## Background
We supply complete axis drives to a large machine tool builder, whose terms are renegotiated every year. The builder needs an AC servo motor, with its own encoder, for machine feeds and handling axes. It has to bolt onto existing machines and run from drives already in their cabinets. We expect to need 20,000 motors a year.

## Goals
- 1.3 kW: 8.34 N m continuous at 1,500 rpm, 23.3 N m peak, 3,000 rpm maximum.
- Full continuous rating in air at 40 °C, bolted to the machine.
- Position to 17 bits per turn over a 5 V serial line. Homing after power-up is accepted, and no holding brake is needed.
- Shaft loads of 686 N radial, at the middle of the shaft end, and 343 N axial either way. Bearing life is 20,000 hours at 1,500 rpm under both.
- Rotor balance to G2.5 at 3,000 rpm.
- The shaft seal can be changed without opening the electrical parts.

## Constraints
- Drive: three-phase, 200 V, 10.7 A continuous, 28 A peak.
- Flange: 130 mm square, pilot 110 h7 and 6 mm high, four 9 mm holes on a 145 mm circle.
- Shaft end: 22 h6, 40 mm long, tip 58 mm from the mounting face, keyway 6 mm wide, M5 end thread.
- Cable plugs: those that fit MS3102A18-10P (power) and MS3102A20-29P (encoder) receptacles.
- At most 205 mm behind the mounting face, 130 mm wide, and 120 mm from the axis to the top of the receptacles.
- At most 11 kg.
- IP67 with both plugs fitted, apart from the shaft's passage. Gear oil may stand against the shaft side.
- Bearings and shaft seal in catalogue sizes, available from several makers.

The designer's answer:

## Torque inside a 130 mm square

The flange fixes the width, so torque has to come from what fits inside 130 mm. A stator 122 mm outside with a 74 mm bore leaves room for a frame round it. The rotor is 72 mm over its magnets and the stack 85 mm long. Rated torque then asks for a shear stress of T/(2πr²L) = 8.34/(2π × 0.036² × 0.085) = 12.0 kPa in the air gap, and the peak for 34 kPa. That is reasonable for neodymium magnets without a fan.

The winding decides the length. A distributed winding runs smoothly, but its end turns cross each other, and I would have to allow about 25 mm for them at each end. Twelve teeth with a coil round each, against eight poles, need 10.3 mm. The motor comes to 188 mm behind the face this way. The distributed winding would take it to about 217 mm, over the limit of 205.

The price is cogging. Twelve slots and eight poles cog every 360/24 = 15 degrees, so I split the magnets into two rows and set them half of that, 7.5 degrees, apart. The poles stand 3.75 degrees off the core's keyway, so one sintered core, turned end for end, serves both rows. At 3,000 rpm a 30 g magnet pulls outward with 0.030 × 0.0335 × 314² = 99 N. Adhesive holds it, and a 0.3 mm glass band backs that up, which leaves 0.7 mm of running gap.

Each coil has 88 turns of 0.71 mm wire, and the four coils of a phase lie in parallel. A coil holds 70 g of copper, or 19.7 m of wire at 0.87 ohm, so a phase has 0.22 ohm. I estimate 9.6 N m in the gap at 10.7 A and 24.4 N m at 28 A with hot magnets. At 3,000 rpm that means 9.6 × 314/(√3 × 10.7) = 163 V between lines, and about 175 V cold, below the drive's 200 V.

## Ninety watts with no fan

With the coils at 80 °C, the copper loses 3 × 10.7² × 0.27 = 93 W at rated current. It has to reach the frame's surface and the flange. I pot the wound stator in filled epoxy, because air round the coils would insulate them.

For the frame I weigh a die-cast barrel against an extrusion. Over 126 mm, one degree of draft costs 2 mm a side, all to be bored away again. An extrusion in 6063 has straight fins and a screw port in each corner region, and is then sawn, bored, drilled, tapped, slotted for the leads and painted. Three sides carry thirteen fins each. The top stays mostly flat for the connector box.

The stack is shrunk in with 0.18 mm of interference. Aluminium outgrows steel by about 0.0014 mm a kelvin on this diameter. At 100 °C, with the bore at the top of its tolerance, 0.18 − 0.04 − 0.11 leaves 0.03 mm. I estimate that this still holds 250 N m, ten times the peak. If the stack's own tolerance uses it up, the pin takes 23.3/0.061 = 382 N of its 5.6 kN. Cold, the hoop stress averages at most 70,000 × 0.18/122 = 103 MPa. It is higher where the wall is thinnest, so I choose the T6 temper, which yields at 170 MPa. The stress there still needs a calculation. Heated to 180 °C, the frame drops over the stack with 0.27 mm of play.

## Holding the shaft, and the disc with it

The shaft steps up from the given 22 mm to 28 under the seal and 30 in the front bearing, a 6206. A 6204 sits 126 mm behind it, centre to centre. The 686 N acts 50 mm ahead of the front bearing, which therefore carries 686 × 176/126 = 958 N, and the rear one 272 N.

One bearing must be fixed and the other free to slide. Fixing the rear one would steady the encoder, but the smaller bearing would take the thrust, and heat would move the shaft end against the coupling. I fix the front one. Its inner ring lies between a collar and a circlip, and its outer ring between the bearing cover and a steel retainer. The rear one floats against a 90 N wave washer, in a steel sleeve cast into the aluminium shield, since a bare aluminium seat would grow away from the ring.

With thrust and spring together, the front bearing sees 0.56 × 958 + 1.9 × 433 = 1.36 kN. At a catalogue rating of 19.5 kN that gives about 32,000 hours at 1,500 rpm.

The shaft is C45. The highest bending stress is in the relief at the 22 mm shoulder: 13.7 N m on 21.4 mm gives 14 MPa, with 12 MPa of torsion at peak torque. A notch factor of 3 makes that 3 × √(14² + 3 × 12²) = 75 MPa, of about 250 in fatigue.

Behind the rear bearing a glass disc of 2,048 lines is read in 64 steps a line, which makes 131,072 counts, or 17 bits. A disc 0.005 mm off centre on a 17.5 mm track would put a single read head out by six counts. Two heads face to face, averaged, cancel that and the bearing play too. A shim under the hub sets the optical gap to 0.5 mm. I estimate that thrust closes it by 0.23 mm at most.

## Oil in front, water everywhere else

The seal could sit straight in the front shield. I give it a cover of its own inside the pilot: three M5 screws release it. The shaft has to be held back meanwhile, since only the cover stops the front bearing against the wave washer's 90 N. The cover also hides the retainer's screws, which have to go in from the front.

O-rings seal the cover, its screws and both shield spigots. Flat gaskets seal the encoder cover, the connector box and the receptacles. Under the encoder cover, the box and the power receptacle, metal meets metal once the rubber is squeezed by a fifth, so the screws can't crush it. The box's bare feet and stops also earth the receptacle's shell.

Three 1.5 mm² leads rise through a rubber-lined slot in the frame and lie in loops in the box, long enough to solder the receptacle while it is lifted clear. The earth lead has its own lug and screw on the frame. The encoder harness has slack too, so its cover comes off before the plug is pulled.

## Dies, moulds and bar at 20,000 a year

Shields, covers, box and encoder base are die cast in A380, with draft, and with 0.5 mm of stock on most machined faces. The box has every hole cored and needs no machining. Laminations run at 3.4 million a year in a progressive die, and the tooth insulators at 480,000 in a mould. The shaft is turned from bar and ground.

## How it goes together

The wound stator goes into the hot frame from the rear, down to a shoulder, with a groove in the stack running over a pin. The connection board is soldered on, and the whole is potted. The rotor is pressed up, banded, balanced by drilling two brass rings, and magnetised. It then gets its bearings, front shield and cover. The rear shield goes on the frame first, and the rotor follows from the front. The disc is centred on the turning shaft before its glue cures. Board, encoder cover and connector box close the motor.

## Against the brief

- Continuous torque at 40 °C: to be tested. I expect the coils to run 20 K above the frame. At 80 °C that puts the frame only 20 K above the air; its real rise, with the iron's 31 W too, has to be worked out. There is no temperature sensor, so the drive's current model has to protect the winding.
- Peak torque: not shown yet, with the thinnest margin here, and to be tested at the shaft. Friction comes off the gap's torque before the shaft's 23.3 N m. The stator's iron alone, about 3.1 kg at some 10 W/kg, drags with 31/157 = 0.2 N m at 1,500 rpm, and I allow 0.3 N m for the seal and bearings. A stack of 82 mm would give 23.5 N m in the gap and only 23.0 at the shaft. At 85 mm, 23.5 × 85/82 = 24.4 N m in the gap leaves 23.9, under 3% to spare on an estimate. If the test falls short, the stack must grow.
- 3,000 rpm on 200 V: to be tested at full load. The estimated 175 V cold leaves 25 V for the winding's own drop, which can be worked out once its inductance is known.
- Resolution: met, 131,072 counts. Accuracy is to be tested. Running on the existing drives isn't shown: the builder has to give us their protocol and pin assignment.
- Shaft loads: met, at 75 MPa of about 250. Bearing life: met by calculation at 32,000 hours, against 20,000. Grease life is to be tested.
- Balance: to be tested on every rotor. About 3.3 kg allows 3,300 × 2.5/314 = 26 g mm.
- Seal change: met, by three screws, with the shaft held back.
- Drive current: not shown yet. With 0.5 N m of drag, rated torque takes 10.7 × 8.84/9.6 = 9.9 A, too near 10.7 A until measured. The power contacts are rated at 23 A, so the 28 A peak has to stay short.
- Flange, shaft end and plug faces: met. 109.98 mm lies in 110 h7 and 21.99 mm in 22 h6; the rest is drawn as given.
- Length 188 mm of 205, width 130 mm of 130, height 109 mm of 120 above the axis: met.
- Mass: met, about 9.9 kg of 11.
- IP67: to be tested. The box's screws rely on sealing rings and thread patches.
- Gear oil: to be tested. The sprung lip faces it, but the shaft has no hardened running face yet, and needs one of 55 HRC.
- Catalogue bearings and seal: met, 6206, 6204 and 28 × 45 × 7.

Two more points stay open. The cover's O-ring groove leaves only 1.7 mm of wall at the front of the pilot, and about 0.9 mm at its chamfered edge, so the pilot needs care in handling until a thinner O-ring gives it more wall. The shrunk-in stack also draws the frame's ends in slightly, so the shields need a light push, still to be measured.

design.py (build123d, millimetres) builds the pieces and their assembly, and ends with product, the parts list, where each made piece names the folder of its shop programs. Its other words: bodies: what moves as one, the first standing still; joins: how the copies of a body hold; joints: a tree, each at 0 in the pose drawn; cables: drawn only; order: each copy with the way it comes from, and how far; show: about six seconds of the product at work; stands: false if it is held, hung or bolted down; mounted: what a wall, door or bench holds; in_place: wound, tied or threaded where it sits; carries: the load of its use; yearly: how many are made in a year; spec: the ratings, loads, sizes and flows of such a product; drives: what moves each axis; tools: tool points with their payload; tolerances: datums, sizes and fits that matter, by piece. Part 1 of 2:

FILE: design.py
"""AC servo motor, 1.3 kW, 200 V, 130 mm flange: 8 poles, 12 teeth, 17-bit encoder, oil seal, no brake.

Stations run along the shaft from the mounting face, positive toward the shaft's tip. Pieces behind
the frame are built from their own joint face, with z toward the rear.
"""

import functools
import math

from build123d import *


# Screws: pitch, clearance hole, head across, socket across flats
PITCH = {3: 0.5, 4: 0.7, 5: 0.8, 6: 1}
CLEAR = {3: 3.4, 4: 4.5, 5: 5.5, 6: 6.6}
HEAD = {3: 5.5, 4: 7, 5: 8.5, 6: 10}
SOCKET = {3: 2.5, 4: 3, 5: 4, 6: 5}
DRILL_POINT = 140
LEAD = 0.5  # lead-in chamfer of bores and spigots
EDGE_BREAK = 0.3  # the cut edges of the frame and both shields are broken by so much where a hand meets them
SLIP, FRAME_SLIP = 0.04, 0.01  # play of the small spigots and of the two in the frame (H7/h6: they square the shaft to the flange), off the shaft
PRESS = 0.04  # interference on the rotor's seats
SHRINK = 0.18  # in the frame, which outgrows the stack by 0.0014 a kelvin: a bore at the top of H7 still grips with 250 N m at 100 C
STOCK = 0.5  # on the machined faces of die castings
DRAFT, CORE_DRAFT, CAST_FILLET = 1.5, 3, 0.8
GASKET, GASKET_GAP = 1.5, 1.2  # nitrile, squeezed by a fifth before metal meets metal

# Flange and pilot: 130 mm servo flange, pilot 110 h7, 4 x 9 on 145
SQUARE, CORNER = 130, 21
HALF = SQUARE / 2
FLANGE, FLANGE_WEB = 12, 5
MOUNT_R, MOUNT_HOLE, MOUNT_BOSS = 72.5, 9, 10
PILOT_R, PILOT_HIGH = 54.99, 6
PAD_FROM, PAD_TO, PAD_RING = -37.5, 40, 68  # the flange's full thickness, along each side
TIE_R, TIE_ANGLE = 66.5, 60  # four screws M6 at each end of the frame
TIE_SINK_D, TIE_SINK = 11, 7
SPIGOT, SPIGOT_WALL = 5, 3
SPIGOT_CORE_R, SPIGOT_CORE = 63.5, 3
PAD_CORE_R, PAD_CORE_ANGLE, PAD_CORE = 66, 28, 6
SPIGOT_CORES = ((16, TIE_ANGLE - 8), (TIE_ANGLE + 8, 74))  # from and to which angle
HUB_WALL, SHIELD_WEB, SHIELD_RIB, CORED_LEAD = 5, 4, 2.4, 8

# Ribbed bearing cover
COVER_R, COVER_SEAT = 51.2, -1.5
COVER_SCREW_R, COVER_SCREW_ANGLE, COVER_SINK_D, COVER_SINK = 44.5, 60, 10, 5
RIBS, RIB, POCKET_IN, POCKET_OUT, POCKET_DEEP, POCKET_DRAFT, POCKET_BLEND = 12, 3.4, 27, 47, 4, 10, 0.6
EJECTOR_R, EJECTOR_BOSS = 34, 3.4
COVER_CORD, COVER_GLAND, COVER_GLAND_DEEP = 2.5, 2.1, 3.2
SEAL_OD, SEAL_WIDE, SEAL_BACK_D = 45, 7, 42
COVER_TAP = 11
SCREW_GLAND_D, SCREW_GLAND_DEEP = 9, 1.15  # for an O-ring 6 x 1.5 round each screw

# Bearings: 6206 fixed in front, 6204 floating behind
FRONT_BORE, FRONT_OD, FRONT_WIDE, FRONT_RING = 30, 62, 16, 40.4
REAR_BORE, REAR_OD, REAR_WIDE, REAR_RING = 20, 47, 14, 28.6
FRONT_AT, REAR_AT = -4, -131  # stations of their front faces
FRONT_BACK = FRONT_AT - FRONT_WIDE
SHIM, SHIM_ID = 0.2, 50
WAVE_OD, WAVE_ID, WAVE_SHEET, WAVE_HIGH = 46.6, 39.2, 0.6, 2.2
RETAINER, RETAINER_BORE, RETAINER_SIDE, RETAINER_TIP = 4, 52, 34, 41.5
RETAINER_CUP, RETAINER_CUP_D = 2, FRONT_OD + 0.2  # it cups the bearing, and so keeps 3.5 from the coils
HUB_BACK = FRONT_BACK + RETAINER_CUP
RETAINER_SCREW_R, RETAINER_SINK_D, RETAINER_SINK = 36.5, 7.5, 4.5
CLIP, CLIP_GROOVE_D, CLIP_GROOVE = 1.5, 28.6, 1.6  # DIN 471, 30 x 1.5
CLIP_SHIM, CLIP_SHIM_OD = 0.3, 40  # picked from 0.2 to 0.6 in steps of 0.05, so that the circlip leaves the inner ring no play
CLIP_AT = FRONT_AT + CLIP_SHIM
GROOVE_AT = CLIP_AT + CLIP - CLIP_GROOVE
SLEEVE_OD, SLEEVE_GROOVE, SLEEVE_GROOVE_DEEP = 52, 3, 0.6  # the floating bearing's steel seat, cast into the rear shield
REAR_SEAT_D = REAR_OD + 0.01  # H6

# Frame
FRAME_LONG, TUBE_R, FIN_SIDE = 126, 64, 39.5
FRAME_BACK = -FLANGE - FRAME_LONG
FIN, FIN_AT = 2.6, (0, 5.5, 11, 17.5, 24, 31, 38.2)
TOP_GROOVES = ((29, 32.5), (34.5, 37.2))
SHALLOW, TIE_LAND = 1.5, 25  # past TIE_LAND the grooves stay shallow, over the screw port
SERRATION, SERRATION_DEEP = 1.5, 0.4
SHOULDER_D = 121
CORD, GLAND, GLAND_DEEP = 1.5, 1.2, 2.1  # O-rings on both spigots
TIE_TAP = 18
WAY_AT, WAY_WIDE, WAY_LONG, WAY_CORNER = -123, 20, 12, 3.5  # slot for the phase leads
EARTH_AT, PIN_AT, PIN, PIN_LONG = -99, -109, 4, 6  # earth screw, and the spring pin that clocks the stator
LABEL_AT, LABEL_LONG, LABEL_WIDE, LABEL = -51, 38, 25, 0.2

# Stator
STATOR_D, STATOR_BORE, TEETH = 122, 74, 12
SHEET, SHEETS, STACK_AT = 0.5, 170, -32.5
STACK = SHEET * SHEETS
STACK_BACK = STACK_AT - STACK
TOOTH, SHOE_R, YOKE_R, SLOT_MOUTH, SLOT_CORNER = 11, 39.5, 53, 3, 0.8
PEG_R, PEG_HOLE, PEG_LONG = 56, 2.5, 3
NOTCH, NOTCH_R = 4.4, 58.5  # a groove along the whole stack: it runs over the frame's pin, and clears the earth screw
LINER, LINER_LIP, LINER_OUT = 0.5, 4, 1.5  # the liners stand out of the stack, for 2 mm of creepage
SADDLE, COVERED = 1.2, 0.6  # the insulators reach over the liners' ends by COVERED
INNER_WALL, INNER_WIDE, INNER_HIGH = 2, 17.6, 7
OUTER_WALL, OUTER_WIDE, OUTER_HIGH = 2.4, 25.6, 10.3
STUD_D, STUD_HIGH, STUD_HOLE = 1.6, 2.2, 1.8
STUD_R = YOKE_R - COVERED + OUTER_WALL / 2
TURNS, WIRE, STAR_R, PHASE_R, TAIL_HOLE = 88, 0.71, 42, 50, 1
NEEDLE_GAP, SET_BACK = 2, 1.5  # between the coils, for a needle of 1.6; the turns keep back from the slot's mouth
BOARD = 1.6
RING_OD, RING_ID, VARNISH = 120, 76, 0.04
RING_AT = STACK_BACK - OUTER_HIGH
LEAD_Y, LEAD_HOLE = 57.2, 1.8
SOLDER_LONG, SOLDER_WIDE, SOLDER_HIGH = 15, 3.6, 1.7  # the row of the leads' joints, behind the board
RESIN_COVER = 1  # over all that is live
RESIN_STEP_R, RESIN_STEP = 43.5, 3  # the front end is set back round the retainer
WELL_WIDE, WELL_Y = 18, 55.5  # a plug in the frame's slot leaves this room for the leads

# Shaft: end 22 h6 x 40, keyway for DIN 6885 6 x 6, end thread M5
TIP, END_D, END_LONG, END_TAP = 58, 21.99, 40, 12
SEAL_D, END_CHAMFER, KEYWAY, KEYWAY_DEEP, KEYWAY_LONG = 28, 1, 6, 3.5, 28
KEYWAY_ANGLE = 155
JOURNAL_FIT = 0.007  # the middle of k5 under both bearings; of their C3 clearance, 0.011 is left cold and 0.006 warm
COLLAR_D, ROTOR_BORE, STEP_D, STUB_D, STUB_END, STUB_TAP = 40, 36, 26, 12, -159.5, 11
JOURNAL_AT = GROOVE_AT + CLIP_GROOVE + 2.1  # a land of DIN 471 stands before the groove
RELIEF, RING_RELIEF, RELIEF_DEEP = 2, 1, 0.3  # grinding reliefs

# Rotor
POLES, SKEW, ROTOR_D, CORE_D, CORE_LONG = 8, 7.5, 72, 62, 43.5
CORE_RIB, CORE_RIB_HIGH, MAGNET_EDGE, MAGNET_ARC, BOND = 1.6, 1, 1.8, 41.6, 0.05
ROTOR_MIDDLE = STACK_AT - STACK / 2
BALANCE, BAND, BAND_LAP = 5, 0.3, 4
FRONT_RING_D, REAR_RING_D = 37, 32  # stepped seats, so that no piece is pressed over another's
RING_TIGHT = 0.02  # tighter than the cores, since brass loses 0.03 of its grip when hot
TRIM_R, TRIM_D, TRIM_DEEP = 29, 6, 3.6  # drilled in both rings on the balancing machine, to G2.5; as drawn they make up for the keyway
ROTOR_FRONT, ROTOR_BACK = ROTOR_MIDDLE + CORE_LONG + BALANCE, ROTOR_MIDDLE - CORE_LONG - BALANCE
CORE_SEAT_AT, CORE_SLIP, CORE_SLIP_LONG = ROTOR_MIDDLE - CORE_LONG + LEAD, 0.02, 11.5  # a core slides 4 onto the key's flanks before it is gripped
KEY_WIDE, KEY_HIGH, KEY_LONG, KEY_SEAT, KEY_HUB = 10, 8, 80, 5, 3.3  # DIN 6885

# Rear shield
PLATE, LAND, REAR_WEB = 4, 6, 1.5
REAR_PILOT_R, REAR_PILOT_HIGH, REAR_HUB_R, REAR_HUB_IN, REAR_HUB_END = 38.8, 4, 30, 8, 12
UPPER_EAR, LOWER_EAR = (31, 42), (26, -45)  # unlike, so that the cover goes on one way only
EAR_R, EAR_TAP, EAR_BOSS_IN = 5.5, 7.2, 4.5

# Encoder cover
BODY_LONG = 188
CAP_AT = FRAME_BACK - LAND
CAP_LONG = BODY_LONG + CAP_AT
CAP_R, CAP_WALL, CAP_FLANGE_R, CAP_FLANGE, CAP_DRAFT = 42, 3, 47, 6, 1
CAP_FINS, CAP_FIN_PITCH, CAP_FIN, CAP_FIN_R, CAP_BEVEL = 13, 5.5, 3.2, 45, 7
TOWER_WIDE, TOWER_TOP, TOWER_LONG, TOWER_WALL, TOWER_ROOF = 40, 63, 43, 3.2, 7.5
REBATE, REBATE_CORNER, SIGNAL_TAP = 4.7, 5, 4.8  # the gasket's seat, and the receptacle's blind threads

# Encoder
BASE_AT = FRAME_BACK - REAR_HUB_END
BASE_PILOT_D, BASE_BORE, BASE_PILOT, BASE_GAP, BASE_PLATE = 26, 21, 2, 5, 2.5
FOOT_R, FOOT_BOSS, FOOT_TAP = 29.5, 4, 5.5
POST_R, POST_BOSS, POST_HIGH, POST_TAP = 26.5, 3.4, 14, 5.5
POST_ANGLES, DOWEL_ANGLES = (90, 200, 330), (40, 165)  # uneven, so that the board goes on one way only
DOWEL, DOWEL_LONG, DOWEL_IN, DOWEL_BOSS, DOWEL_HOLE = 2, 6, 4, 2.8, 2.05
SHADE_R, SHADE_WALL, SHADE_HIGH = 23, 2, 12.5
TRACK_R, LED_D, LED_HOLE, LED_PITCH = 17.5, 3, 3.1, 2.54
HEADS = [(0, -TRACK_R), (0, TRACK_R)]  # two read heads face to face: what run-out or bearing play adds at one, it takes off at the other
LED_LEG_DOWN, LED_LEG_OUT = 2.5, 4
SENSOR_WIDE, SENSOR_HIGH, OPTIC_GAP, DISC, DISC_OD, DISC_SEAT_D = 5, 1, 0.5, 1.1, 44, 16  # thrust closes the gap by 0.23 at most, heat opens it by 0.12
DISC_ROOM = 0.1  # round the hub's pilot, to centre the tracks in
PCB_AT = BASE_AT - POST_HIGH
PCB_OD, PCB_BORE, PCB_HOLE = 62, 10, 3.2
DISC_AT = PCB_AT + SENSOR_HIGH + OPTIC_GAP + DISC
HUB_OD, HUB_FLANGE_D, HUB_DEEP, HUB_FLOOR = 18, 24, 9, 3.2
HUB_SHIM = 0.5  # picked from 0.1 to 1 to set the optical gap
HUB_AT = STUB_END - HUB_SHIM
PLUG_Y, PLUG_WAYS, LED_PLUG_Y, LED_WAYS = -10, 5, -26, 2
PLUG_PITCH, PLUG_HIGH, PLUG_WIDE, PLUG_FLOOR, PLUG_GRIP = 2, 8, 3.4, 1.5, 0.06  # JST PH

# Connector box, and receptacles to MIL-DTL-5015, shell sizes 18 and 20
BOX_AT, BOX_WIDE, BOX_HIGH, BOX_WALL, BOX_DRAFT, BOX_POST = -115, 39, 19.8, 2.5, 1.2, 4
BOX_CORNER, STEP_OUT, STEP_HIGH, STEP_ROOF, STEP_ROUND = 1.5, 4.5, 7.3, 1.6, 2.5
STOP_D, STOP_HOLE, POWER_GASKET = 6, 6.4, 37.5  # the flange is screwed down on four bare stops, through its gasket
BOX_FOOT, BOX_FOOT_HOLE, BOX_GASKET_WEB, BOX_GASKET_POST = 6.4, 7, 3, 5
GROMMET, GROMMET_DEEP = 1, 3.7  # the gasket lines the slot for the leads
LUG, LUG_PALM, LUG_REACH, LUG_TUBE, LUG_ANGLE, LUG_ROOM = 1.6, 8, 14, 4.2, 55, 12
LUG_WASHER, LUG_SPRING = 0.8, 0.9  # ISO 7089 and DIN 127, M4
POWER = dict(thread=28.6, flange=35, holes=27, high=22.2, back=25.4, cutout=26.2)  # 1 1/8-18 UNEF
SIGNAL = dict(thread=31.8, flange=38, holes=29.4, high=22.2, back=28.6, cutout=29.4)  # 1 1/4-18 UNEF
SIGNAL_AT = -167
SHELL_FLANGE, SHELL_BACK, SHELL_FLOOR, CUP, UNEF = 3.2, 6.5, 7, 3, 25.4 / 18
SHELL_GASKET, SHELL_GAP, SCREW_SEAL = 1, 0.8, 0.5  # the flange's gasket free and squeezed; a sealing ring under each long screw
POWER_PIN, POWER_PIN_R, SIGNAL_PIN, SIGNAL_PIN_R = 2.4, 5.6, 1.6, (9.6, 4.8)

UP = (Align.CENTER, Align.CENTER, Align.MIN)
DOWN = (Align.CENTER, Align.CENTER, Align.MAX)


def turn(points, angle):
    """Points (x, y, and what else they carry) turned about the origin."""
    c, s = math.cos(math.radians(angle)), math.sin(math.radians(angle))
    return [(x * c - y * s, x * s + y * c, *rest) for x, y, *rest in points]


def circle(radius, count, start=0):
    """Points evenly spaced on a circle."""
    return [turn([(radius, 0)], start + 360 * k / count)[0] for k in range(count)]


def square(side):
    return [(x * side / 2, y * side / 2) for x, y in ((1, 1), (-1, 1), (-1, -1), (1, -1))]


def at(points, z):
    return [(x, y, z) for x, y in points]


def slope(angle):
    return math.tan(math.radians(angle))


def outline(corners, plane=Plane.XY):
    """A sketch through corners (x, y), or (x, y, radius) where they are rounded."""
    with BuildSketch(plane) as sketch:
        Polygon(*[c[:2] for c in corners], align=None)
        for radius in sorted({c[2] for c in corners if len(c) > 2}):
            spots = [c[:2] for c in corners if c[2:] == (radius,)]
            fillet([v for v in sketch.vertices() if any(math.dist((v.X, v.Y), s) < 1e-4 for s in spots)], radius)
    return sketch.sketch


def section(corners):
    """Half a section (radius, z), to revolve about z."""
    return outline(corners, Plane.XZ)


def cone(radius, z0, z1, draft):
    """A boss or core pin of that radius at z0, which narrows toward z1."""
    with BuildPart() as boss:
        revolve(section([(0, z0), (radius, z0), (radius - abs(z1 - z0) * slope(draft), z1), (0, z1)]), Axis.Z)
    return boss.part


def drilled(size, tap):
    """Depth of the tap drill's full diameter under a thread of that depth."""
    return tap + 2 * PITCH[size]


def tapped(size, tap):
    """A blind tapped hole, from z = 0 down."""
    core, deep = (size - PITCH[size]) / 2, drilled(size, tap)
    with BuildPart() as hole:
        revolve(section([(0, 0), (size / 2, 0), (size / 2, -tap), (core, -tap), (core, -deep), (0, -deep - core / slope(DRILL_POINT / 2))]), Axis.Z)
    return hole.part


def floor_edges(part, z):
    """The edges round the flat faces at that height."""
    return [e for f in part.faces().filter_by(Plane.XY).filter_by_position(Axis.Z, z - 0.01, z + 0.01) for e in f.edges()]


TIES = circle(TIE_R, 4, TIE_ANGLE)
REAR_TIES = [(-x, y) for x, y in TIES]
MOUNTS = circle(MOUNT_R, 4, 45)
COVER_SCREWS = circle(COVER_SCREW_R, 3, COVER_SCREW_ANGLE)
RETAINER_SCREWS = circle(RETAINER_SCREW_R, 3)
EARS = [(side * x, y) for x, y in (UPPER_EAR, LOWER_EAR) for side in (1, -1)]
FEET = circle(FOOT_R, 3)
POSTS, DOWELS = ([turn([(POST_R, 0)], a)[0] for a in angles] for angles in (POST_ANGLES, DOWEL_ANGLES))
POWER_PINS = circle(POWER_PIN_R, 4)  # U, V, W, earth
SIGNAL_PINS = [*circle(SIGNAL_PIN_R[0], 11, 90), *circle(SIGNAL_PIN_R[1], 5, 90), (0, 0)]
LEAD_PADS = [(x, LEAD_Y) for x in (-POWER_PIN_R, 0, POWER_PIN_R)]
WAVE_SEAT = FRAME_BACK - REAR_AT + REAR_WIDE + WAVE_HIGH
TOOTH_ANGLES = [360 * k / TEETH for k in range(TEETH)]
LINER_PLACES = [Pos(0, 0, STACK_BACK - LINER_OUT) * Rot(0, 0, a + 180 / TEETH) for a in TOOTH_ANGLES]
INSULATOR_PLACES = [Pos(0, 0, z) * Rot(0, 0, a) * Rot(over, 0, 0) for z, over in ((STACK_AT, 0), (STACK_BACK, 180)) for a in TOOTH_ANGLES]
COIL_PLACES = [Pos(0, 0, ROTOR_MIDDLE) * Rot(0, 0, a) for a in TOOTH_ANGLES]


# ---------------------------------------------------------------- housing


@functools.cache
def front_shield_casting():
    back, rim, hub = -FLANGE - STOCK, -FLANGE - SPIGOT - STOCK, HUB_BACK - STOCK
    bore, spigot, floor = FRONT_OD / 2 - STOCK, SHOULDER_D / 2 + STOCK, COVER_SEAT + STOCK
    with BuildPart() as shield:
        with BuildSketch(Plane.XY.offset(STOCK)):
            RectangleRounded(SQUARE, SQUARE, CORNER)
        extrude(amount=-FLANGE_WEB - STOCK, taper=DRAFT)
        for side in range(4):  # pads that meet the frame's fins
            pad = outline(turn([(PAD_FROM, 0), (PAD_TO, 0), (PAD_TO, HALF, 5), (PAD_FROM, HALF, 1.5)], 90 * side), Plane.XY.offset(STOCK))
            extrude(pad, amount=STOCK - back, dir=(0, 0, -1), taper=DRAFT)
        for x, y in MOUNTS:
            with Locations((x, y)):
                add(cone(MOUNT_BOSS, 0, back, DRAFT))
        with BuildSketch():  # webs from the pads to the bosses
            Circle(PAD_RING)
            Rectangle(SQUARE - 4, SQUARE - 4, mode=Mode.INTERSECT)
        extrude(amount=back, taper=DRAFT)
        revolve(section([(0, 0), (PILOT_R + STOCK + 0.3, 0), (PILOT_R + STOCK, PILOT_HIGH + STOCK), (0, PILOT_HIGH + STOCK)]), Axis.Z)
        revolve(section([(0, back), (spigot + 0.2, back), (spigot, rim), (RETAINER_TIP + 3.3, rim), (RETAINER_TIP + 2.3, hub), (0, hub)]), Axis.Z)
        # the cover's recess and the bearing's bore
        top = PILOT_HIGH + STOCK
        revolve(section([(0, top), (COVER_R, top), (COVER_R - STOCK, floor), (bore - 0.7, floor), (bore, hub), (0, hub)]), Axis.Z, mode=Mode.SUBTRACT)
        with BuildSketch(Plane.XY.offset(hub).reverse()) as pockets:  # cored between ribs and screw bosses
            Circle(SHOULDER_D / 2 - SPIGOT_WALL)
            Circle(FRONT_OD / 2 + HUB_WALL, mode=Mode.SUBTRACT)
            with PolarLocations(HALF / 2, RIBS):
                Rectangle(HALF, SHIELD_RIB, mode=Mode.SUBTRACT)
            with Locations(*COVER_SCREWS):
                Circle(4.5, mode=Mode.SUBTRACT)
            with Locations(*RETAINER_SCREWS):
                Circle(5, mode=Mode.SUBTRACT)
            fillet(pockets.vertices(), 1.8)
        extrude(amount=hub - COVER_SEAT + SHIELD_WEB, taper=CORE_DRAFT, mode=Mode.SUBTRACT)
        fillet(floor_edges(shield, COVER_SEAT - SHIELD_WEB), CAST_FILLET)
        with BuildSketch(Plane.XY.offset(back)):  # cored outside the spigot, on both sides of each screw
            for start, end in SPIGOT_CORES:
                with PolarLocations(0, 4):
                    SlotArc(Edge.make_circle(SPIGOT_CORE_R, start_angle=start, end_angle=end), SPIGOT_CORE)
        extrude(amount=FLANGE / 2, taper=4, mode=Mode.SUBTRACT)
        with Locations(*MOUNTS):
            add(cone(MOUNT_HOLE / 2 - 0.3, STOCK, back, CORE_DRAFT), mode=Mode.SUBTRACT)
        with Locations(*TIES):
            add(cone(TIE_SINK_D / 2 - 0.4, STOCK, STOCK - TIE_SINK, 4), mode=Mode.SUBTRACT)
        with Locations(*RETAINER_SCREWS):  # leads for the drills
            add(cone(RETAINER_SINK_D / 2 - 0.4, floor, floor - RETAINER_SINK, 4), mode=Mode.SUBTRACT)
            add(cone(CLEAR[4] / 2 - 0.3, hub, hub + CORED_LEAD, 4), mode=Mode.SUBTRACT)
        with Locations(*COVER_SCREWS):
            add(cone((5 - PITCH[5]) / 2 - 0.3, floor, floor - CORED_LEAD, 4), mode=Mode.SUBTRACT)
        with Locations(*circle(PAD_CORE_R, 4, PAD_CORE_ANGLE)):  # the pads' other ends are cored from behind
            add(cone(PAD_CORE / 2, back, -FLANGE_WEB, 4), mode=Mode.SUBTRACT)
    return shield.part


def front_shield_cuts():
    """What the lathe leaves (radius, z): outside and inside from the front, then from behind."""
    gland, recess, bore = COVER_R + COVER_GLAND, COVER_R + 0.1, FRONT_OD / 2 + 0.005
    spigot, step, rim = (SHOULDER_D - FRAME_SLIP) / 2, PILOT_HIGH - COVER_GLAND_DEEP, -FLANGE - SPIGOT
    pilot = [(PILOT_R - LEAD, PILOT_HIGH), (PILOT_R, PILOT_HIGH - LEAD), (PILOT_R, 0)]
    inside = [(gland + 0.3, PILOT_HIGH), (gland, PILOT_HIGH - LEAD), (gland, step), (recess, step), (recess, COVER_SEAT), (bore + LEAD, COVER_SEAT), (bore, COVER_SEAT - LEAD), (bore, HUB_BACK + LEAD)]
    behind = [(bore + LEAD, HUB_BACK), (RETAINER_TIP + 2, HUB_BACK), (RETAINER_TIP + 3, rim), (spigot - LEAD, rim), (spigot, rim + LEAD), (spigot, -FLANGE)]
    return pilot, inside, behind


@functools.cache
def make_front_shield():
    pilot, inside, behind = front_shield_cuts()
    with BuildPart() as shield:
        add(front_shield_casting())
        revolve(section([(SQUARE, 0), *pilot[::-1], *inside, *behind, (SQUARE, -FLANGE)]), Axis.Z, mode=Mode.INTERSECT)
        with Locations(*MOUNTS):
            Hole(MOUNT_HOLE / 2)
        with Locations(*TIES):
            CounterBoreHole(CLEAR[6] / 2, TIE_SINK_D / 2, TIE_SINK)
        with Locations(*at(RETAINER_SCREWS, COVER_SEAT)):
            CounterBoreHole(CLEAR[4] / 2, RETAINER_SINK_D / 2, RETAINER_SINK)
        with Locations(*at(COVER_SCREWS, COVER_SEAT)):
            add(tapped(5, COVER_TAP), mode=Mode.SUBTRACT)
            Cylinder(SCREW_GLAND_D / 2, SCREW_GLAND_DEEP, align=DOWN, mode=Mode.SUBTRACT)
    return shield.part


@functools.cache
def bearing_cover_casting():
    back, nose, bore = COVER_SEAT - STOCK, FRONT_AT + SHIM - STOCK, SEAL_BACK_D / 2 - STOCK
    with BuildPart() as cover:
        revolve(section([(SEAL_OD / 2 - STOCK, PILOT_HIGH), (COVER_R + STOCK - 0.2, PILOT_HIGH), (COVER_R + STOCK + 0.1, back), (FRONT_OD / 2 + STOCK + 0.2, back), (FRONT_OD / 2 + STOCK, nose),
                         (bore - 0.2, nose), (bore, PILOT_HIGH - SEAL_WIDE + STOCK), (SEAL_OD / 2 - STOCK - 0.5, PILOT_HIGH - SEAL_WIDE + STOCK)]), Axis.Z)
        with BuildSketch(Plane.XY.offset(PILOT_HIGH)) as pockets:
            Circle(POCKET_OUT)
            Circle(POCKET_IN, mode=Mode.SUBTRACT)
            with PolarLocations(COVER_R / 2, RIBS):
                Rectangle(COVER_R, RIB, mode=Mode.SUBTRACT)
            with PolarLocations(EJECTOR_R, RIBS // 2):
                Circle(EJECTOR_BOSS, mode=Mode.SUBTRACT)
            with PolarLocations(0, 3, COVER_SCREW_ANGLE):  # the ribs widen into wedges under the screws
                root = EJECTOR_R - 2
                Polygon((root, RIB / 2), (root, -RIB / 2), (COVER_R, -RIB / 2 - (COVER_R - root) * slope(33)), (COVER_R, RIB / 2 + (COVER_R - root) * slope(33)), align=None, mode=Mode.SUBTRACT)
            fillet(pockets.vertices(), 1.6)
        extrude(amount=-POCKET_DEEP, taper=POCKET_DRAFT, mode=Mode.SUBTRACT)
        fillet(floor_edges(cover, PILOT_HIGH - POCKET_DEEP), CAST_FILLET)
        fillet([e for e in floor_edges(cover, PILOT_HIGH) if not e.is_closed], POCKET_BLEND)
        with Locations(*COVER_SCREWS):
            add(cone(COVER_SINK_D / 2 - 0.4, PILOT_HIGH, PILOT_HIGH - COVER_SINK + STOCK, 5), mode=Mode.SUBTRACT)
    return cover.part


def bearing_cover_cuts():
    """What the lathe leaves (radius, z): rim and seal bore from the front, spigot and recess from behind."""
    seal, spigot, nose, floor = SEAL_OD / 2, (FRONT_OD - SLIP) / 2, FRONT_AT + SHIM, PILOT_HIGH - SEAL_WIDE
    rim = [(COVER_R - 0.3, PILOT_HIGH), (COVER_R, PILOT_HIGH - LEAD)]
    bore = [(seal + 0.3, PILOT_HIGH), (seal, PILOT_HIGH - 0.8), (seal, floor), (SEAL_BACK_D / 2, floor)]
    recess = [(RETAINER_BORE / 2, nose), (RETAINER_BORE / 2, nose + 1), (SEAL_BACK_D / 2, nose + 1)]
    behind = [(spigot - 0.3, nose), (spigot, nose + 0.3), (spigot, COVER_SEAT), (COVER_R - 0.3, COVER_SEAT), (COVER_R, COVER_SEAT + 0.3)]
    return rim, bore, recess, behind


@functools.cache
def make_bearing_cover():
    rim, bore, recess, behind = bearing_cover_cuts()
    with BuildPart() as cover:
        add(bearing_cover_casting())
        revolve(section([*rim[::-1], *bore, *recess[::-1], *behind]), Axis.Z, mode=Mode.INTERSECT)
        with Locations(*at(COVER_SCREWS, PILOT_HIGH)):
            CounterBoreHole(CLEAR[5] / 2, COVER_SINK_D / 2, COVER_SINK)
    return cover.part


def retainer_corners():
    wide = (2 * RETAINER_SIDE - RETAINER_TIP) * slope(30)
    return [c for k in range(3) for c in turn([(RETAINER_TIP, -wide, 10), (RETAINER_TIP, wide, 10)], 120 * k)]


@functools.cache
def make_bearing_retainer():
    with BuildPart() as plate:
        extrude(outline(retainer_corners()), amount=RETAINER)
        with Locations((0, 0, RETAINER)):
            CounterBoreHole(RETAINER_BORE / 2, RETAINER_CUP_D / 2, RETAINER_CUP)
        chamfer(plate.edges().group_by(Axis.Z)[-1].filter_by(lambda e: e.is_closed), 0.3)
        with Locations(*RETAINER_SCREWS):
            Hole(4 / 2)
    return plate.part


def frame_corners():
    """The extrusion's outline: four groups of fins, each with a screw port at one end, and serrated corners."""
    fins = sorted({s * x for x in FIN_AT for s in (1, -1)}, reverse=True)
    between = [(a - FIN / 2, b + FIN / 2) for a, b in zip(fins, fins[1:])]
    top = [*((b, a) for a, b in TOP_GROOVES[::-1]), *((-a, -b) for a, b in TOP_GROOVES)]
    root = math.sqrt(TUBE_R**2 - FIN_SIDE**2)
    wall = [(FIN_SIDE - SERRATION_DEEP * (k % 2), root + 1 + k * SERRATION / 2) for k in range(17)]
    step = math.degrees(SERRATION / 2 / TUBE_R)
    bend = [turn([(TUBE_R - SERRATION_DEEP * (k % 2 == 0), 0)], 135 + k * step)[0] for k in range(-9, 10)]
    corners = []
    for side in range(4):
        run = [(FIN_SIDE, root), *wall, (FIN_SIDE, HALF, 0.8)]
        for a, b in between if side else top:
            middle = (a + b) / 2
            deep = SHALLOW if middle > TIE_LAND else min(max(HALF - math.sqrt(TUBE_R**2 - middle**2), SHALLOW), 2.8 * (a - b))
            run += [(a, HALF, 0.6), (a, HALF - deep, 0.8), (b, HALF - deep, 0.8), (b, HALF, 0.6)]
        run += [(-FIN_SIDE, HALF, 0.8), *((-x, y) for x, y in wall[::-1]), (-FIN_SIDE, root), *bend]
        corners += turn(run, 90 * side)
    return corners


def frame_bore():
    """The bore (radius, z) from the front: spigot seat, the stator's shoulder, its seat, and a gland at each end."""
    small, large, shoulder = SHOULDER_D / 2, STATOR_D / 2, STACK_AT + FLANGE
    front = [(small + GLAND + 0.3, 0), (small + GLAND, -LEAD), (small + GLAND, -GLAND_DEEP), (small, -GLAND_DEEP)]
    rear = [(large + GLAND + 0.3, -FRAME_LONG), (large + GLAND, LEAD - FRAME_LONG), (large + GLAND, GLAND_DEEP - FRAME_LONG), (large + 0.3, GLAND_DEEP - FRAME_LONG),
            (large, GLAND_DEEP + 0.8 - FRAME_LONG), (large, shoulder), (small, shoulder)]
    return front, rear


BOX_SCREWS = [(x, BOX_AT + FLANGE + y) for x, y in square(POWER["holes"])]  # x and z on the frame's top


@functools.cache
def make_frame():
    front, rear = frame_bore()
    with BuildPart() as frame:
        extrude(outline(frame_corners()), amount=FRAME_LONG, dir=(0, 0, -1))
        revolve(section([(0, 0), *front, *rear[::-1], (0, -FRAME_LONG)]), Axis.Z, mode=Mode.SUBTRACT)
        with Locations(*TIES):  # ports at the tap's core size, tapped at both ends
            Hole((6 - PITCH[6]) / 2)
        with Locations(*at(TIES, 0), *at(TIES, TIE_TAP - FRAME_LONG)):
            Cylinder(6 / 2, TIE_TAP, align=DOWN, mode=Mode.SUBTRACT)
        with BuildSketch(Plane.XZ.offset(-HALF)):
            with Locations(*BOX_SCREWS):
                Circle(3 / 2)
            with Locations((0, EARTH_AT + FLANGE)):
                Circle(4 / 2)
            with Locations((0, PIN_AT + FLANGE)):
                Circle(PIN / 2)
            with Locations((0, WAY_AT + FLANGE)):
                RectangleRounded(WAY_WIDE, WAY_LONG, WAY_CORNER)
        extrude(amount=8, mode=Mode.SUBTRACT)
    return frame.part


def cap_footprint(grow=0, plane=Plane.XY):
    """The encoder cover's joint face, without its holes."""
    with BuildSketch(plane) as face:
        Circle(CAP_FLANGE_R + grow)
        for x, y in EARS:
            SlotCenterPoint((x * 0.9, y * 0.9), (x, y), 2 * (EAR_R + grow))
        RectangleRounded(TOWER_WIDE + 2 * grow, TOWER_TOP + grow, 2, align=(Align.CENTER, Align.MIN))
        fillet([v for v in face.vertices() if abs(math.hypot(v.X, v.Y) - CAP_FLANGE_R - grow) < 1e-3 and abs(v.Y) > 1], 1.5)
    return face.sketch


def sleeve_outside():
    """(radius, z) as it lies in the rear shield; the groove anchors it."""
    r, middle = SLEEVE_OD / 2, (WAVE_SEAT - REAR_HUB_IN) / 2
    near, far = middle - SLEEVE_GROOVE / 2, middle + SLEEVE_GROOVE / 2
    return [(r, -REAR_HUB_IN), (r, near), (r - SLEEVE_GROOVE_DEEP, near), (r - SLEEVE_GROOVE_DEEP, far), (r, far), (r, WAVE_SEAT)]


@functools.cache
def make_bearing_sleeve():
    bore = REAR_SEAT_D / 2
    with BuildPart() as sleeve:
        revolve(section([*sleeve_outside(), (bore, WAVE_SEAT), (bore, LEAD - REAR_HUB_IN), (bore + LEAD, -REAR_HUB_IN)]), Axis.Z)
    return sleeve.part


@functools.cache
def rear_shield_casting():
    spigot, bore = STATOR_D / 2 + STOCK, REAR_SEAT_D / 2
    rim, end, pilot = -SPIGOT - STOCK, REAR_HUB_END + STOCK, LAND + REAR_PILOT_HIGH
    with BuildPart() as shield:
        with BuildSketch(Plane.XY.offset(-STOCK)) as plate:
            Rectangle(SQUARE, 2 * FIN_SIDE)
            Rectangle(2 * FIN_SIDE, SQUARE)
            Circle(TUBE_R)
            fillet(plate.vertices(), 2.5)
        extrude(amount=PLATE + STOCK, taper=CORE_DRAFT)
        extrude(cap_footprint(0.5, Plane.XY.offset(PLATE)), amount=LAND + STOCK - PLATE, taper=CORE_DRAFT)
        revolve(section([(0, -STOCK), (spigot + 0.2, -STOCK), (spigot, rim), (0, rim)]), Axis.Z)
        # the cover's pilot and the bearing's hub
        revolve(section([(REAR_PILOT_R - 2.8, LAND), (REAR_PILOT_R + STOCK + 0.2, LAND), (REAR_PILOT_R + STOCK, pilot), (REAR_PILOT_R - 2.4, pilot)]), Axis.Z)
        add(cone(REAR_HUB_R + 0.3, LAND, end, CORE_DRAFT))
        with Locations(*FEET):
            add(cone(FOOT_BOSS + 0.3, LAND, end, CORE_DRAFT))
        with BuildSketch(Plane.XY.offset(rim)):
            Circle(STATOR_D / 2 - SPIGOT_WALL)
        extrude(amount=REAR_WEB - rim, taper=4, mode=Mode.SUBTRACT)
        add(cone(REAR_HUB_R + 0.5, REAR_WEB, -REAR_HUB_IN - STOCK, CORE_DRAFT))
        with BuildSketch(Plane.XY.offset(REAR_WEB)):
            with PolarLocations((REAR_OD + STATOR_D) / 4, 6, 30):
                Rectangle((STATOR_D - REAR_OD) / 2 - 3, 3)
        extrude(amount=-4, taper=5)
        with BuildSketch(Plane.XY.offset(REAR_WEB)):  # bosses for the cover's screws, tied to the spigot
            for x, y in EARS:
                SlotCenterPoint((x * 1.03, y * 1.03), (x, y), 9.4)
        extrude(amount=-EAR_BOSS_IN - REAR_WEB, taper=CORE_DRAFT)
        fillet(floor_edges(shield, REAR_WEB), CAST_FILLET)
        small, seat = BASE_PILOT_D / 2 - STOCK, WAVE_SEAT - STOCK
        mouth = [(0, -REAR_HUB_IN - STOCK), (SLEEVE_OD / 2 + 0.1, -REAR_HUB_IN - STOCK)]
        revolve(section([*mouth, *sleeve_outside(), (bore, WAVE_SEAT), (bore, seat), (small, seat), (small - 0.4, end), (0, end)]), Axis.Z, mode=Mode.SUBTRACT)
    return shield.part


def rear_shield_cuts():
    """What the lathe leaves (radius, z): spigot and bearing seat from the front, land and pilots from behind."""
    spigot, bore, small, pilot = (STATOR_D - FRAME_SLIP) / 2, REAR_SEAT_D / 2, BASE_PILOT_D / 2, LAND + REAR_PILOT_HIGH
    joint = [(spigot - LEAD, -SPIGOT), (spigot, LEAD - SPIGOT), (spigot, 0)]
    seat = [(bore + LEAD, -REAR_HUB_IN), (bore, LEAD - REAR_HUB_IN), (bore, WAVE_SEAT), (small, WAVE_SEAT), (small, REAR_HUB_END - LEAD)]
    land = [(REAR_PILOT_R - LEAD, pilot), (REAR_PILOT_R, pilot - LEAD), (REAR_PILOT_R, LAND)]
    return joint, seat, land


@functools.cache
def make_rear_shield():
    joint, seat, land = rear_shield_cuts()
    with BuildPart() as shield:
        add(rear_shield_casting())
        revolve(section([(SQUARE, 0), *joint[::-1], (HALF / 2, -SPIGOT), (HALF / 2, -REAR_HUB_IN), *seat, (BASE_PILOT_D / 2 + LEAD, REAR_HUB_END), (land[0][0], REAR_HUB_END), *land, (SQUARE, LAND)]), Axis.Z, mode=Mode.INTERSECT)
        with Locations(*REAR_TIES):
            Hole(CLEAR[6] / 2)
        with Locations(*at(EARS, LAND)):
            add(tapped(4, EAR_TAP), mode=Mode.SUBTRACT)
        with Locations(*at(FEET, REAR_HUB_END)):
            add(tapped(3, FOOT_TAP), mode=Mode.SUBTRACT)
    return shield.part


MOUTH_R, MOUTH_SIDE, MOUTH_TOP = CAP_R - CAP_WALL, TOWER_WIDE / 2 - TOWER_WALL, TOWER_TOP - TOWER_ROOF + 0.5


def cap_opening(grow=0, corner=1.5, plane=Plane.XY):
    """The mouth of the encoder cover: the round room and the chamber under the receptacle."""
    with BuildSketch(plane) as mouth:
        Circle(MOUTH_R + grow)
        RectangleRounded(2 * (MOUTH_SIDE + grow), MOUTH_TOP + grow, corner, align=(Align.CENTER, Align.MIN))
        if grow < REBATE:
            fillet([v for v in mouth.vertices() if 1 < v.Y < MOUTH_R + grow], 1.5)
    return mouth.sketch


SIGNAL_SCREWS = [(x, CAP_AT - SIGNAL_AT + y) for x, y in square(SIGNAL["holes"])]  # x and z on the cover's top


def cutout_core(out=2):
    """The slide that cores the receptacle's cut-out, from so far above the seat."""
    with BuildPart() as core:
        with Locations(Pos(0, TOWER_TOP, CAP_AT - SIGNAL_AT) * Rot(-90, 0, 0)):
            add(cone(SIGNAL["cutout"] / 2 - STOCK + out * slope(CORE_DRAFT), out, -TOWER_ROOF - 1.5, CORE_DRAFT))
    return core.part


@functools.cache
def encoder_cover_casting():
    groove = CAP_FIN_PITCH - CAP_FIN
    with BuildPart() as cover:
        with BuildSketch():
            Rectangle(2 * CAP_FLANGE_R, CAP_FINS * CAP_FIN_PITCH - groove)
        extrude(amount=CAP_LONG, taper=CAP_DRAFT)
        add(cone(CAP_FIN_R, 0, CAP_LONG, CAP_DRAFT), mode=Mode.INTERSECT)
        add(cone(CAP_R, 0, CAP_LONG, CAP_DRAFT))
        with BuildSketch(Plane.XY.offset(CAP_LONG)):  # round-bottomed grooves between the fins
            for k in range(1, CAP_FINS):
                y = (k - CAP_FINS / 2) * CAP_FIN_PITCH
                x = math.sqrt((CAP_R + groove / 2) ** 2 - y**2)
                for side in (1, -1):
                    SlotCenterPoint((side * (x + 5), y), (side * x, y), groove + 2 * CAP_LONG * slope(CAP_DRAFT))
        extrude(amount=-CAP_LONG, taper=CAP_DRAFT, mode=Mode.SUBTRACT)
        revolve(section([(0, 0), (CAP_FLANGE_R, 0), (CAP_FLANGE_R, CAP_LONG - CAP_BEVEL), (CAP_FLANGE_R - CAP_BEVEL, CAP_LONG), (0, CAP_LONG)]), Axis.Z, mode=Mode.INTERSECT)
        with BuildSketch(Plane.XY.offset(-STOCK)):
            RectangleRounded(TOWER_WIDE + 0.4, TOWER_TOP + 1.2, 2, align=(Align.CENTER, Align.MIN))
        extrude(amount=TOWER_LONG + STOCK, taper=CAP_DRAFT)
        extrude(cap_footprint(0, Plane.XY.offset(-STOCK)), amount=CAP_FLANGE + STOCK, taper=2)
        extrude(cap_opening(plane=Plane.XY.offset(-STOCK)), amount=TOWER_LONG - TOWER_WALL + STOCK, taper=DRAFT, mode=Mode.SUBTRACT)
        fillet(floor_edges(cover, TOWER_LONG - TOWER_WALL), CAST_FILLET)
        add(cutout_core(), mode=Mode.SUBTRACT)
    return cover.part


@functools.cache
def make_encoder_cover():
    with BuildPart() as cover:
        add(encoder_cover_casting())
        split(bisect_by=Plane.XY)
        split(bisect_by=Plane.XZ.offset(-TOWER_TOP))
        extrude(cap_opening(REBATE, REBATE_CORNER), amount=GASKET_GAP, mode=Mode.SUBTRACT)
        with Locations(*EARS):
            Hole(CLEAR[4] / 2)
        with BuildSketch(Plane.XZ.offset(-TOWER_TOP)):
            with Locations((0, CAP_AT - SIGNAL_AT)):
                Circle(SIGNAL["cutout"] / 2)
        extrude(amount=TOWER_ROOF + 2.5, mode=Mode.SUBTRACT)
        with Locations(*[Pos(x, TOWER_TOP, z) * Rot(-90, 0, 0) for x, z in SIGNAL_SCREWS]):
            add(tapped(3, SIGNAL_TAP), mode=Mode.SUBTRACT)
    return cover.part


@functools.cache
def make_cover_gasket():
    with BuildPart() as gasket:
        extrude(cap_opening(TOWER_WALL, TOWER_WALL + 1.5), amount=GASKET)
        extrude(cap_opening(), amount=GASKET, mode=Mode.SUBTRACT)
    return gasket.part


def box_corners():
    """The connector box's foot, with its step toward the flange."""
    side, radius = BOX_WIDE / 2, BOX_CORNER
    return [(side, side, radius), (-side, side, radius), (-side, -side - STEP_OUT, radius), (side, -side - STEP_OUT, radius)]


def box_room(inset, post, step=0):
    """The room between the box's walls and its four screw posts."""
    side, near = BOX_WIDE / 2 - inset, POWER["holes"] / 2 - post
    quarters = [turn([(side, near, 1.5), (near, near, post - 0.5), (near, side, 1.5)], 90 * k) for k in range(4)]
    return [(x, y - step * (y < -side + 0.01), r) for quarter in quarters for x, y, r in quarter]


@functools.cache
def make_connector_box():
    holes = square(POWER["holes"])
    with BuildPart() as box:
        extrude(outline(box_corners()), amount=STEP_HIGH, taper=BOX_DRAFT)
        with BuildSketch(Plane.YZ):  # the step's rounded nose
            with Locations((-BOX_WIDE / 2 - STEP_OUT, STEP_HIGH)):
                RectangleRounded(2 * BOX_WIDE, 2 * STEP_HIGH, STEP_ROUND, align=(Align.MIN, Align.MAX))
        extrude(amount=BOX_WIDE, both=True, mode=Mode.INTERSECT)
        with BuildSketch():
            RectangleRounded(BOX_WIDE, BOX_WIDE, BOX_CORNER)
        extrude(amount=BOX_HIGH, taper=BOX_DRAFT)
        extrude(outline(box_room(BOX_WALL, BOX_POST - 0.5)), amount=BOX_HIGH - BOX_WALL, taper=2.2, mode=Mode.SUBTRACT)
        fillet(floor_edges(box, BOX_HIGH - BOX_WALL), CAST_FILLET)
        with BuildSketch():  # room for the earth screw under the step
            with Locations((0, BOX_WALL - BOX_WIDE / 2 - STEP_OUT)):
                RectangleRounded(LUG_ROOM, 2 * STEP_OUT, 1.5, align=(Align.CENTER, Align.MIN))
        extrude(amount=STEP_HIGH - STEP_ROOF, taper=4, mode=Mode.SUBTRACT)
        add(cone(POWER["cutout"] / 2 + 0.3, BOX_HIGH, BOX_HIGH - BOX_WALL, 6), mode=Mode.SUBTRACT)
        with Locations(*holes):  # feet that stand on the frame, stops under the flange, and holes cored from both ends
            add(cone(BOX_FOOT / 2, 0, -GASKET_GAP, CORE_DRAFT))
            add(cone(STOP_D / 2, BOX_HIGH, BOX_HIGH + SHELL_GAP, CORE_DRAFT))
            for end in (-GASKET_GAP, BOX_HIGH + SHELL_GAP):
                add(cone(CLEAR[3] / 2 + abs(BOX_HIGH / 2 - end) * slope(2), end, BOX_HIGH / 2, 2), mode=Mode.SUBTRACT)
    return box.part


@functools.cache
def make_box_gasket():
    with BuildPart() as gasket:
        extrude(outline(box_corners()), amount=GASKET)
        with BuildSketch() as window:  # for the earth lug
            add(outline(box_room(BOX_GASKET_WEB, BOX_GASKET_POST, STEP_OUT)))
            Rectangle(BOX_WIDE, BOX_WIDE, align=(Align.CENTER, Align.MAX), mode=Mode.INTERSECT)
            fillet(window.vertices().group_by(Axis.Y)[-1], 1.5)
        extrude(amount=GASKET, mode=Mode.SUBTRACT)
        with BuildSketch():  # the grommet for the phase leads
            with Locations((0, BOX_AT - WAY_AT)):
                RectangleRounded(WAY_WIDE, WAY_LONG, WAY_CORNER)
        extrude(amount=-GROMMET_DEEP)
        with BuildSketch():
            with Locations((0, BOX_AT - WAY_AT)):
                RectangleRounded(WAY_WIDE - 2 * GROMMET, WAY_LONG - 2 * GROMMET, WAY_CORNER - GROMMET)
        extrude(amount=GROMMET_DEEP, both=True, mode=Mode.SUBTRACT)
        with Locations(*square(POWER["holes"])):
            Hole(BOX_FOOT_HOLE / 2)
    return gasket.part


@functools.cache
def make_power_gasket():
    with BuildPart() as gasket:
        with BuildSketch():
            RectangleRounded(POWER_GASKET, POWER_GASKET, 3.5)
            Circle(POWER["cutout"] / 2, mode=Mode.SUBTRACT)
            with Locations(*square(POWER["holes"])):
                Circle(STOP_HOLE / 2, mode=Mode.SUBTRACT)
        extrude(amount=SHELL_GASKET)
    return gasket.part


@functools.cache
def make_label():
    with BuildPart() as label:
        with BuildSketch():
            RectangleRounded(LABEL_WIDE, LABEL_LONG, 1)
        extrude(amount=LABEL)
    return label.part


# ---------------------------------------------------------------- stator


def slot_corners(reach):
    """A slot about +x, between two teeth; its mouth runs inward to x = reach."""
    half = 180 / TEETH
    lip = (SLOT_MOUTH / 2 - SHOE_R * math.sin(math.radians(half))) / math.cos(math.radians(half))
    side = [(reach, SLOT_MOUTH / 2), *turn([(SHOE_R, lip), (SHOE_R, -TOOTH / 2, SLOT_CORNER), (YOKE_R, -TOOTH / 2, SLOT_CORNER)], half)]
    return [*((x, -y, *r) for x, y, *r in side), (YOKE_R / math.cos(math.radians(half)), 0, SLOT_CORNER), *side[::-1]]


def notch_corners():
    return [(NOTCH / 2, NOTCH_R, 0.3), (NOTCH / 2, STATOR_D / 2 + 0.8), (-NOTCH / 2, STATOR_D / 2 + 0.8), (-NOTCH / 2, NOTCH_R, 0.3)]


@functools.cache
def make_stator_lamination():
    with BuildPart() as sheet:
        with BuildSketch():
            Circle((STATOR_D + SHRINK) / 2)
            Circle(STATOR_BORE / 2, mode=Mode.SUBTRACT)
            with PolarLocations(0, TEETH, 180 / TEETH):
                add(outline(slot_corners(STATOR_BORE / 2 - 1)), mode=Mode.SUBTRACT)
            with PolarLocations(PEG_R, TEETH):
                Circle(PEG_HOLE / 2, mode=Mode.SUBTRACT)
            add(outline(notch_corners()), mode=Mode.SUBTRACT)
        extrude(amount=SHEET)
    return sheet.part


def liner_line(inset):
    """The liner's course round a slot, so far inside the iron."""
    half, radius = 180 / TEETH, SLOT_CORNER - inset
    side = turn([(SHOE_R + inset, -TOOTH / 2 - LINER_LIP), (SHOE_R + inset, -TOOTH / 2 - inset, radius), (YOKE_R - inset, -TOOTH / 2 - inset, radius)], half)
    return [*((x, -y, *r) for x, y, *r in side), ((YOKE_R - inset) / math.cos(math.radians(half)), 0, radius), *side[::-1]]


@functools.cache
def make_slot_liner():
    with BuildPart() as liner:
        extrude(outline([*liner_line(0), *liner_line(LINER)[::-1]]), amount=STACK + 2 * LINER_OUT, dir=(0, 0, 1))
    return liner.part

@functools.cache
def make_tooth_insulator():
    inner, outer = SHOE_R + COVERED, YOKE_R - COVERED
    with BuildPart() as insulator:
        with BuildSketch():  # the plinth lies on the tooth, between the liners' ends
            with Locations((inner - INNER_WALL, 0)):
                RectangleRounded(PEG_R + PEG_HOLE - inner + INNER_WALL, TOOTH - 0.2, 1.5, align=(Align.MIN, Align.CENTER))
        extrude(amount=LINER_OUT)
        with BuildSketch(Plane.YZ.offset(inner - INNER_WALL / 2)) as saddle:
            with Locations((0, LINER_OUT)):
                Rectangle(TOOTH + 2 * COVERED, SADDLE, align=(Align.CENTER, Align.MIN))
            fillet(saddle.vertices().group_by(Axis.Y)[-1], SADDLE - 0.3)
        extrude(amount=STUD_R - inner + INNER_WALL / 2)
        for middle, wall, wide, high in ((inner - INNER_WALL / 2, INNER_WALL, INNER_WIDE, INNER_HIGH), (STUD_R, OUTER_WALL, OUTER_WIDE, OUTER_HIGH)):
            with BuildSketch(Plane.XY.offset(LINER_OUT)):  # the cheeks that the coil is wound between
                with Locations((middle, 0)):
                    RectangleRounded(wall, wide, 0.5)
            extrude(amount=high - LINER_OUT, taper=1)
        with Locations((PEG_R, 0)):  # into the stack
            add(cone(PEG_HOLE / 2 - 0.03, 0, -PEG_LONG, 2))
        with Locations((STUD_R, 0)):  # into the connection board
            add(cone(STUD_D / 2, OUTER_HIGH, OUTER_HIGH + STUD_HIGH, 2))
    return insulator.part


@functools.cache
def make_coil():
    """Round the tooth on +x; both tails leave toward the rear."""
    seat, inner = LINER_OUT + SADDLE, SHOE_R + COVERED
    wide, long = TOOTH + 2 * COVERED, STACK + 2 * seat
    with BuildPart() as coil:
        for x, less in ((inner, SET_BACK), (inner + SET_BACK, 0), (YOKE_R - COVERED, 0)):
            build = x * slope(180 / TEETH) - NEEDLE_GAP / 2 - wide / 2 - less
            with BuildSketch(Plane.YZ.offset(x)):
                RectangleRounded(wide + 2 * build, long + 2 * build, build + 1.2)
        loft(ruled=True)
        with BuildSketch(Plane.YZ):
            RectangleRounded(wide, long, SADDLE - 0.3)
        extrude(amount=YOKE_R, mode=Mode.SUBTRACT)
        with Locations((STAR_R, 0, -long / 2 - 1), (PHASE_R, 0, -long / 2 - 1)):
            Cylinder(WIRE / 2, OUTER_HIGH - seat + BOARD, align=DOWN)
    return coil.part


@functools.cache
def make_connection_board():
    with BuildPart() as board:
        with BuildSketch():
            Circle(RING_OD / 2)
            Circle(RING_ID / 2, mode=Mode.SUBTRACT)
            with Locations(*circle(STAR_R, TEETH), *circle(PHASE_R, TEETH)):
                Circle(TAIL_HOLE / 2, mode=Mode.SUBTRACT)
            with Locations(*circle(STUD_R, TEETH)):
                Circle(STUD_HOLE / 2, mode=Mode.SUBTRACT)
            with Locations(*LEAD_PADS):
                Circle(LEAD_HOLE / 2, mode=Mode.SUBTRACT)
        extrude(amount=BOARD)
    return board.part


@functools.cache
def make_stator_resin():
    """Poured under vacuum round a mandrel, with the frame as its mould: it fills the slots, soaks the coils, and beds their ends and the board."""
    bore, front, back = STATOR_BORE / 2, STACK_AT + OUTER_HIGH + RESIN_COVER, RING_AT - BOARD - SOLDER_HIGH - RESIN_COVER
    with BuildPart() as resin:
        revolve(section([(bore, back), (STATOR_D / 2, back), (STATOR_D / 2, STACK_AT), (SHOULDER_D / 2, STACK_AT), (SHOULDER_D / 2, front),
                         (RESIN_STEP_R + RESIN_STEP, front), (RESIN_STEP_R, front - RESIN_STEP), (bore, front - RESIN_STEP)]), Axis.Z)
        with BuildSketch(Plane.XY.offset(STACK_BACK)):  # the iron
            Circle(HALF)
            with PolarLocations(0, TEETH, 180 / TEETH):
                add(outline(slot_corners(bore - 1)), mode=Mode.SUBTRACT)
            add(outline(notch_corners()), mode=Mode.SUBTRACT)
        extrude(amount=STACK, mode=Mode.SUBTRACT)
        with Locations((0, 0, RING_AT - BOARD)):
            add(washer(RING_OD + 2 * VARNISH, RING_ID - 2 * VARNISH, BOARD), mode=Mode.SUBTRACT)
            with Locations((0, LEAD_Y)):
                Box(SOLDER_LONG, SOLDER_WIDE, SOLDER_HIGH, align=DOWN, mode=Mode.SUBTRACT)
        for piece, places in ((make_slot_liner(), LINER_PLACES), (make_tooth_insulator(), INSULATOR_PLACES), (make_coil(), COIL_PLACES)):
            with Locations(*places):
                add(piece, mode=Mode.SUBTRACT)
        with BuildSketch(Plane.XZ.offset(-WELL_Y)):
            with Locations((0, RING_AT)):
                Rectangle(WELL_WIDE, OUTER_HIGH - LINER_OUT - RESIN_COVER, align=(Align.CENTER, Align.MIN))
        extrude(amount=WELL_Y - HALF, mode=Mode.SUBTRACT)
        with BuildSketch(Plane.XZ.offset(PIN_LONG - HALF)):  # round the pin, and the plug in the earth screw's hole
            with Locations((0, PIN_AT)):
                Circle(PIN / 2)
            with Locations((0, EARTH_AT)):
                Circle(NOTCH / 2 + 0.3)
        extrude(amount=-PIN_LONG, mode=Mode.SUBTRACT)
    return resin.part


# ---------------------------------------------------------------- rotor


def shaft_seats():
    """Ground diameters: (diameter, free end, shoulder, chamfer, relief), from the tip to the collar and from the stub to the collar."""
    journal, ring = REAR_AT - REAR_WIDE - 1, ROTOR_FRONT - BALANCE
    front = [(END_D, TIP, TIP - END_LONG, END_CHAMFER, RELIEF), (SEAL_D, TIP - END_LONG, JOURNAL_AT, END_CHAMFER, RELIEF), (FRONT_BORE + JOURNAL_FIT, JOURNAL_AT, FRONT_BACK, LEAD, RELIEF)]
    rear = [(STUB_D - 0.02, STUB_END, journal, LEAD, RELIEF), (REAR_BORE + JOURNAL_FIT, journal, REAR_AT, LEAD, RELIEF), (REAR_RING_D + PRESS, ROTOR_BACK - LEAD, CORE_SEAT_AT, LEAD, RING_RELIEF),
            (ROTOR_BORE + PRESS, CORE_SEAT_AT, ring, LEAD, RING_RELIEF), (FRONT_RING_D + PRESS, ring, ROTOR_FRONT, LEAD, RING_RELIEF)]
    return front, rear


@functools.cache
def make_shaft():
    front, rear = shaft_seats()
    with BuildPart() as shaft:
        for d, free, shoulder, edge, wide in front + rear:
            way = math.copysign(1, shoulder - free)
            relief = shoulder - way * wide
            revolve(section([(0, free), (d / 2 - edge, free), (d / 2, free + way * edge), (d / 2, relief), (d / 2 - RELIEF_DEEP, relief), (d / 2 - RELIEF_DEEP, shoulder), (0, shoulder)]), Axis.Z)
        with Locations((0, 0, CORE_SEAT_AT)):  # the cores' sliding lead
            add(washer(COLLAR_D, ROTOR_BORE - CORE_SLIP, CORE_SLIP_LONG), mode=Mode.SUBTRACT)
        with Locations((0, 0, ROTOR_FRONT)):
            Cylinder(COLLAR_D / 2, FRONT_BACK - ROTOR_FRONT, align=UP)
        with Locations((0, 0, REAR_AT)):
            Cylinder(STEP_D / 2, ROTOR_BACK - LEAD - REAR_AT, align=UP)
        with Locations((0, 0, GROOVE_AT)):
            add(washer(COLLAR_D, CLIP_GROOVE_D, CLIP_GROOVE), mode=Mode.SUBTRACT)
        with BuildSketch(Plane.YZ.offset(END_D / 2 - KEYWAY_DEEP)):  # the keyway runs out at the tip; its key goes with the coupling
            with Locations((0, TIP)):
                SlotOverall(2 * KEYWAY_LONG, KEYWAY, rotation=90)
        extrude(amount=KEYWAY_DEEP, mode=Mode.SUBTRACT)
        with BuildSketch(Plane.YZ.offset(ROTOR_BORE / 2 - KEY_SEAT)):
            with Locations((0, ROTOR_MIDDLE)):
                SlotOverall(KEY_LONG, KEY_WIDE, rotation=90)
        extrude(amount=KEY_HIGH, mode=Mode.SUBTRACT)
        for end, size, tap in ((Pos(0, 0, TIP), 5, END_TAP), (Pos(0, 0, STUB_END) * Rot(0, 180, 0), 4, STUB_TAP)):
            with Locations(end):  # tapped centre holes
                add(tapped(size, tap), mode=Mode.SUBTRACT)
                add(cone(size / 2 + LEAD, 0, -2, 30), mode=Mode.SUBTRACT)
    return shaft.part


@functools.cache
def make_rotor_core(stock=0):
    """One row's yoke. The poles stand half the skew off the keyway, so a core turned end for end gives the other row."""
    bore = ROTOR_BORE / 2
    with BuildPart() as core:
        with BuildSketch():
            Circle(CORE_D / 2)
            with PolarLocations(CORE_D / 2, POLES, 180 / POLES + SKEW / 2):
                RectangleRounded(2 * CORE_RIB_HIGH, CORE_RIB, 0.3)
            Circle(bore - stock, mode=Mode.SUBTRACT)
            RectangleRounded(bore + KEY_HUB, KEY_WIDE + 0.04, 0.4, align=(Align.MIN, Align.CENTER), mode=Mode.SUBTRACT)
        extrude(amount=CORE_LONG)
        for end, inward in ((0, LEAD), (CORE_LONG, CORE_LONG - LEAD)):
            add(cone(bore + LEAD + 0.1, end, inward, 45), mode=Mode.SUBTRACT)
    return core.part


@functools.cache
def make_magnet():
    seat = CORE_D / 2 + BOND
    low, high = ([turn([(r, 0)], s * MAGNET_ARC / 2)[0] for s in (-1, 1)] for r in (seat, seat + MAGNET_EDGE))
    with BuildPart() as magnet:
        with BuildSketch():
            with BuildLine():
                ThreePointArc(low[0], (seat, 0), low[1])
                Line(low[1], high[1])
                ThreePointArc(high[1], (ROTOR_D / 2, 0), high[0])
                Line(high[0], low[0])
            make_face()
        extrude(amount=CORE_LONG / 2 - BOND, both=True)
    return magnet.part


def balance_ring(seat):
    """Its top faces away from the magnets."""
    with BuildPart() as ring:
        Cylinder(ROTOR_D / 2, BALANCE, align=UP)
        Hole((seat - RING_TIGHT) / 2)
        chamfer(ring.edges().filter_by(GeomType.CIRCLE), LEAD)
        with Locations((-TRIM_R, 0, BALANCE)):
            Hole(TRIM_D / 2, TRIM_DEEP)
    return ring.part


@functools.cache
def make_balance_ring():
    return balance_ring(FRONT_RING_D)


@functools.cache
def make_rear_balance_ring():
    return balance_ring(REAR_RING_D)
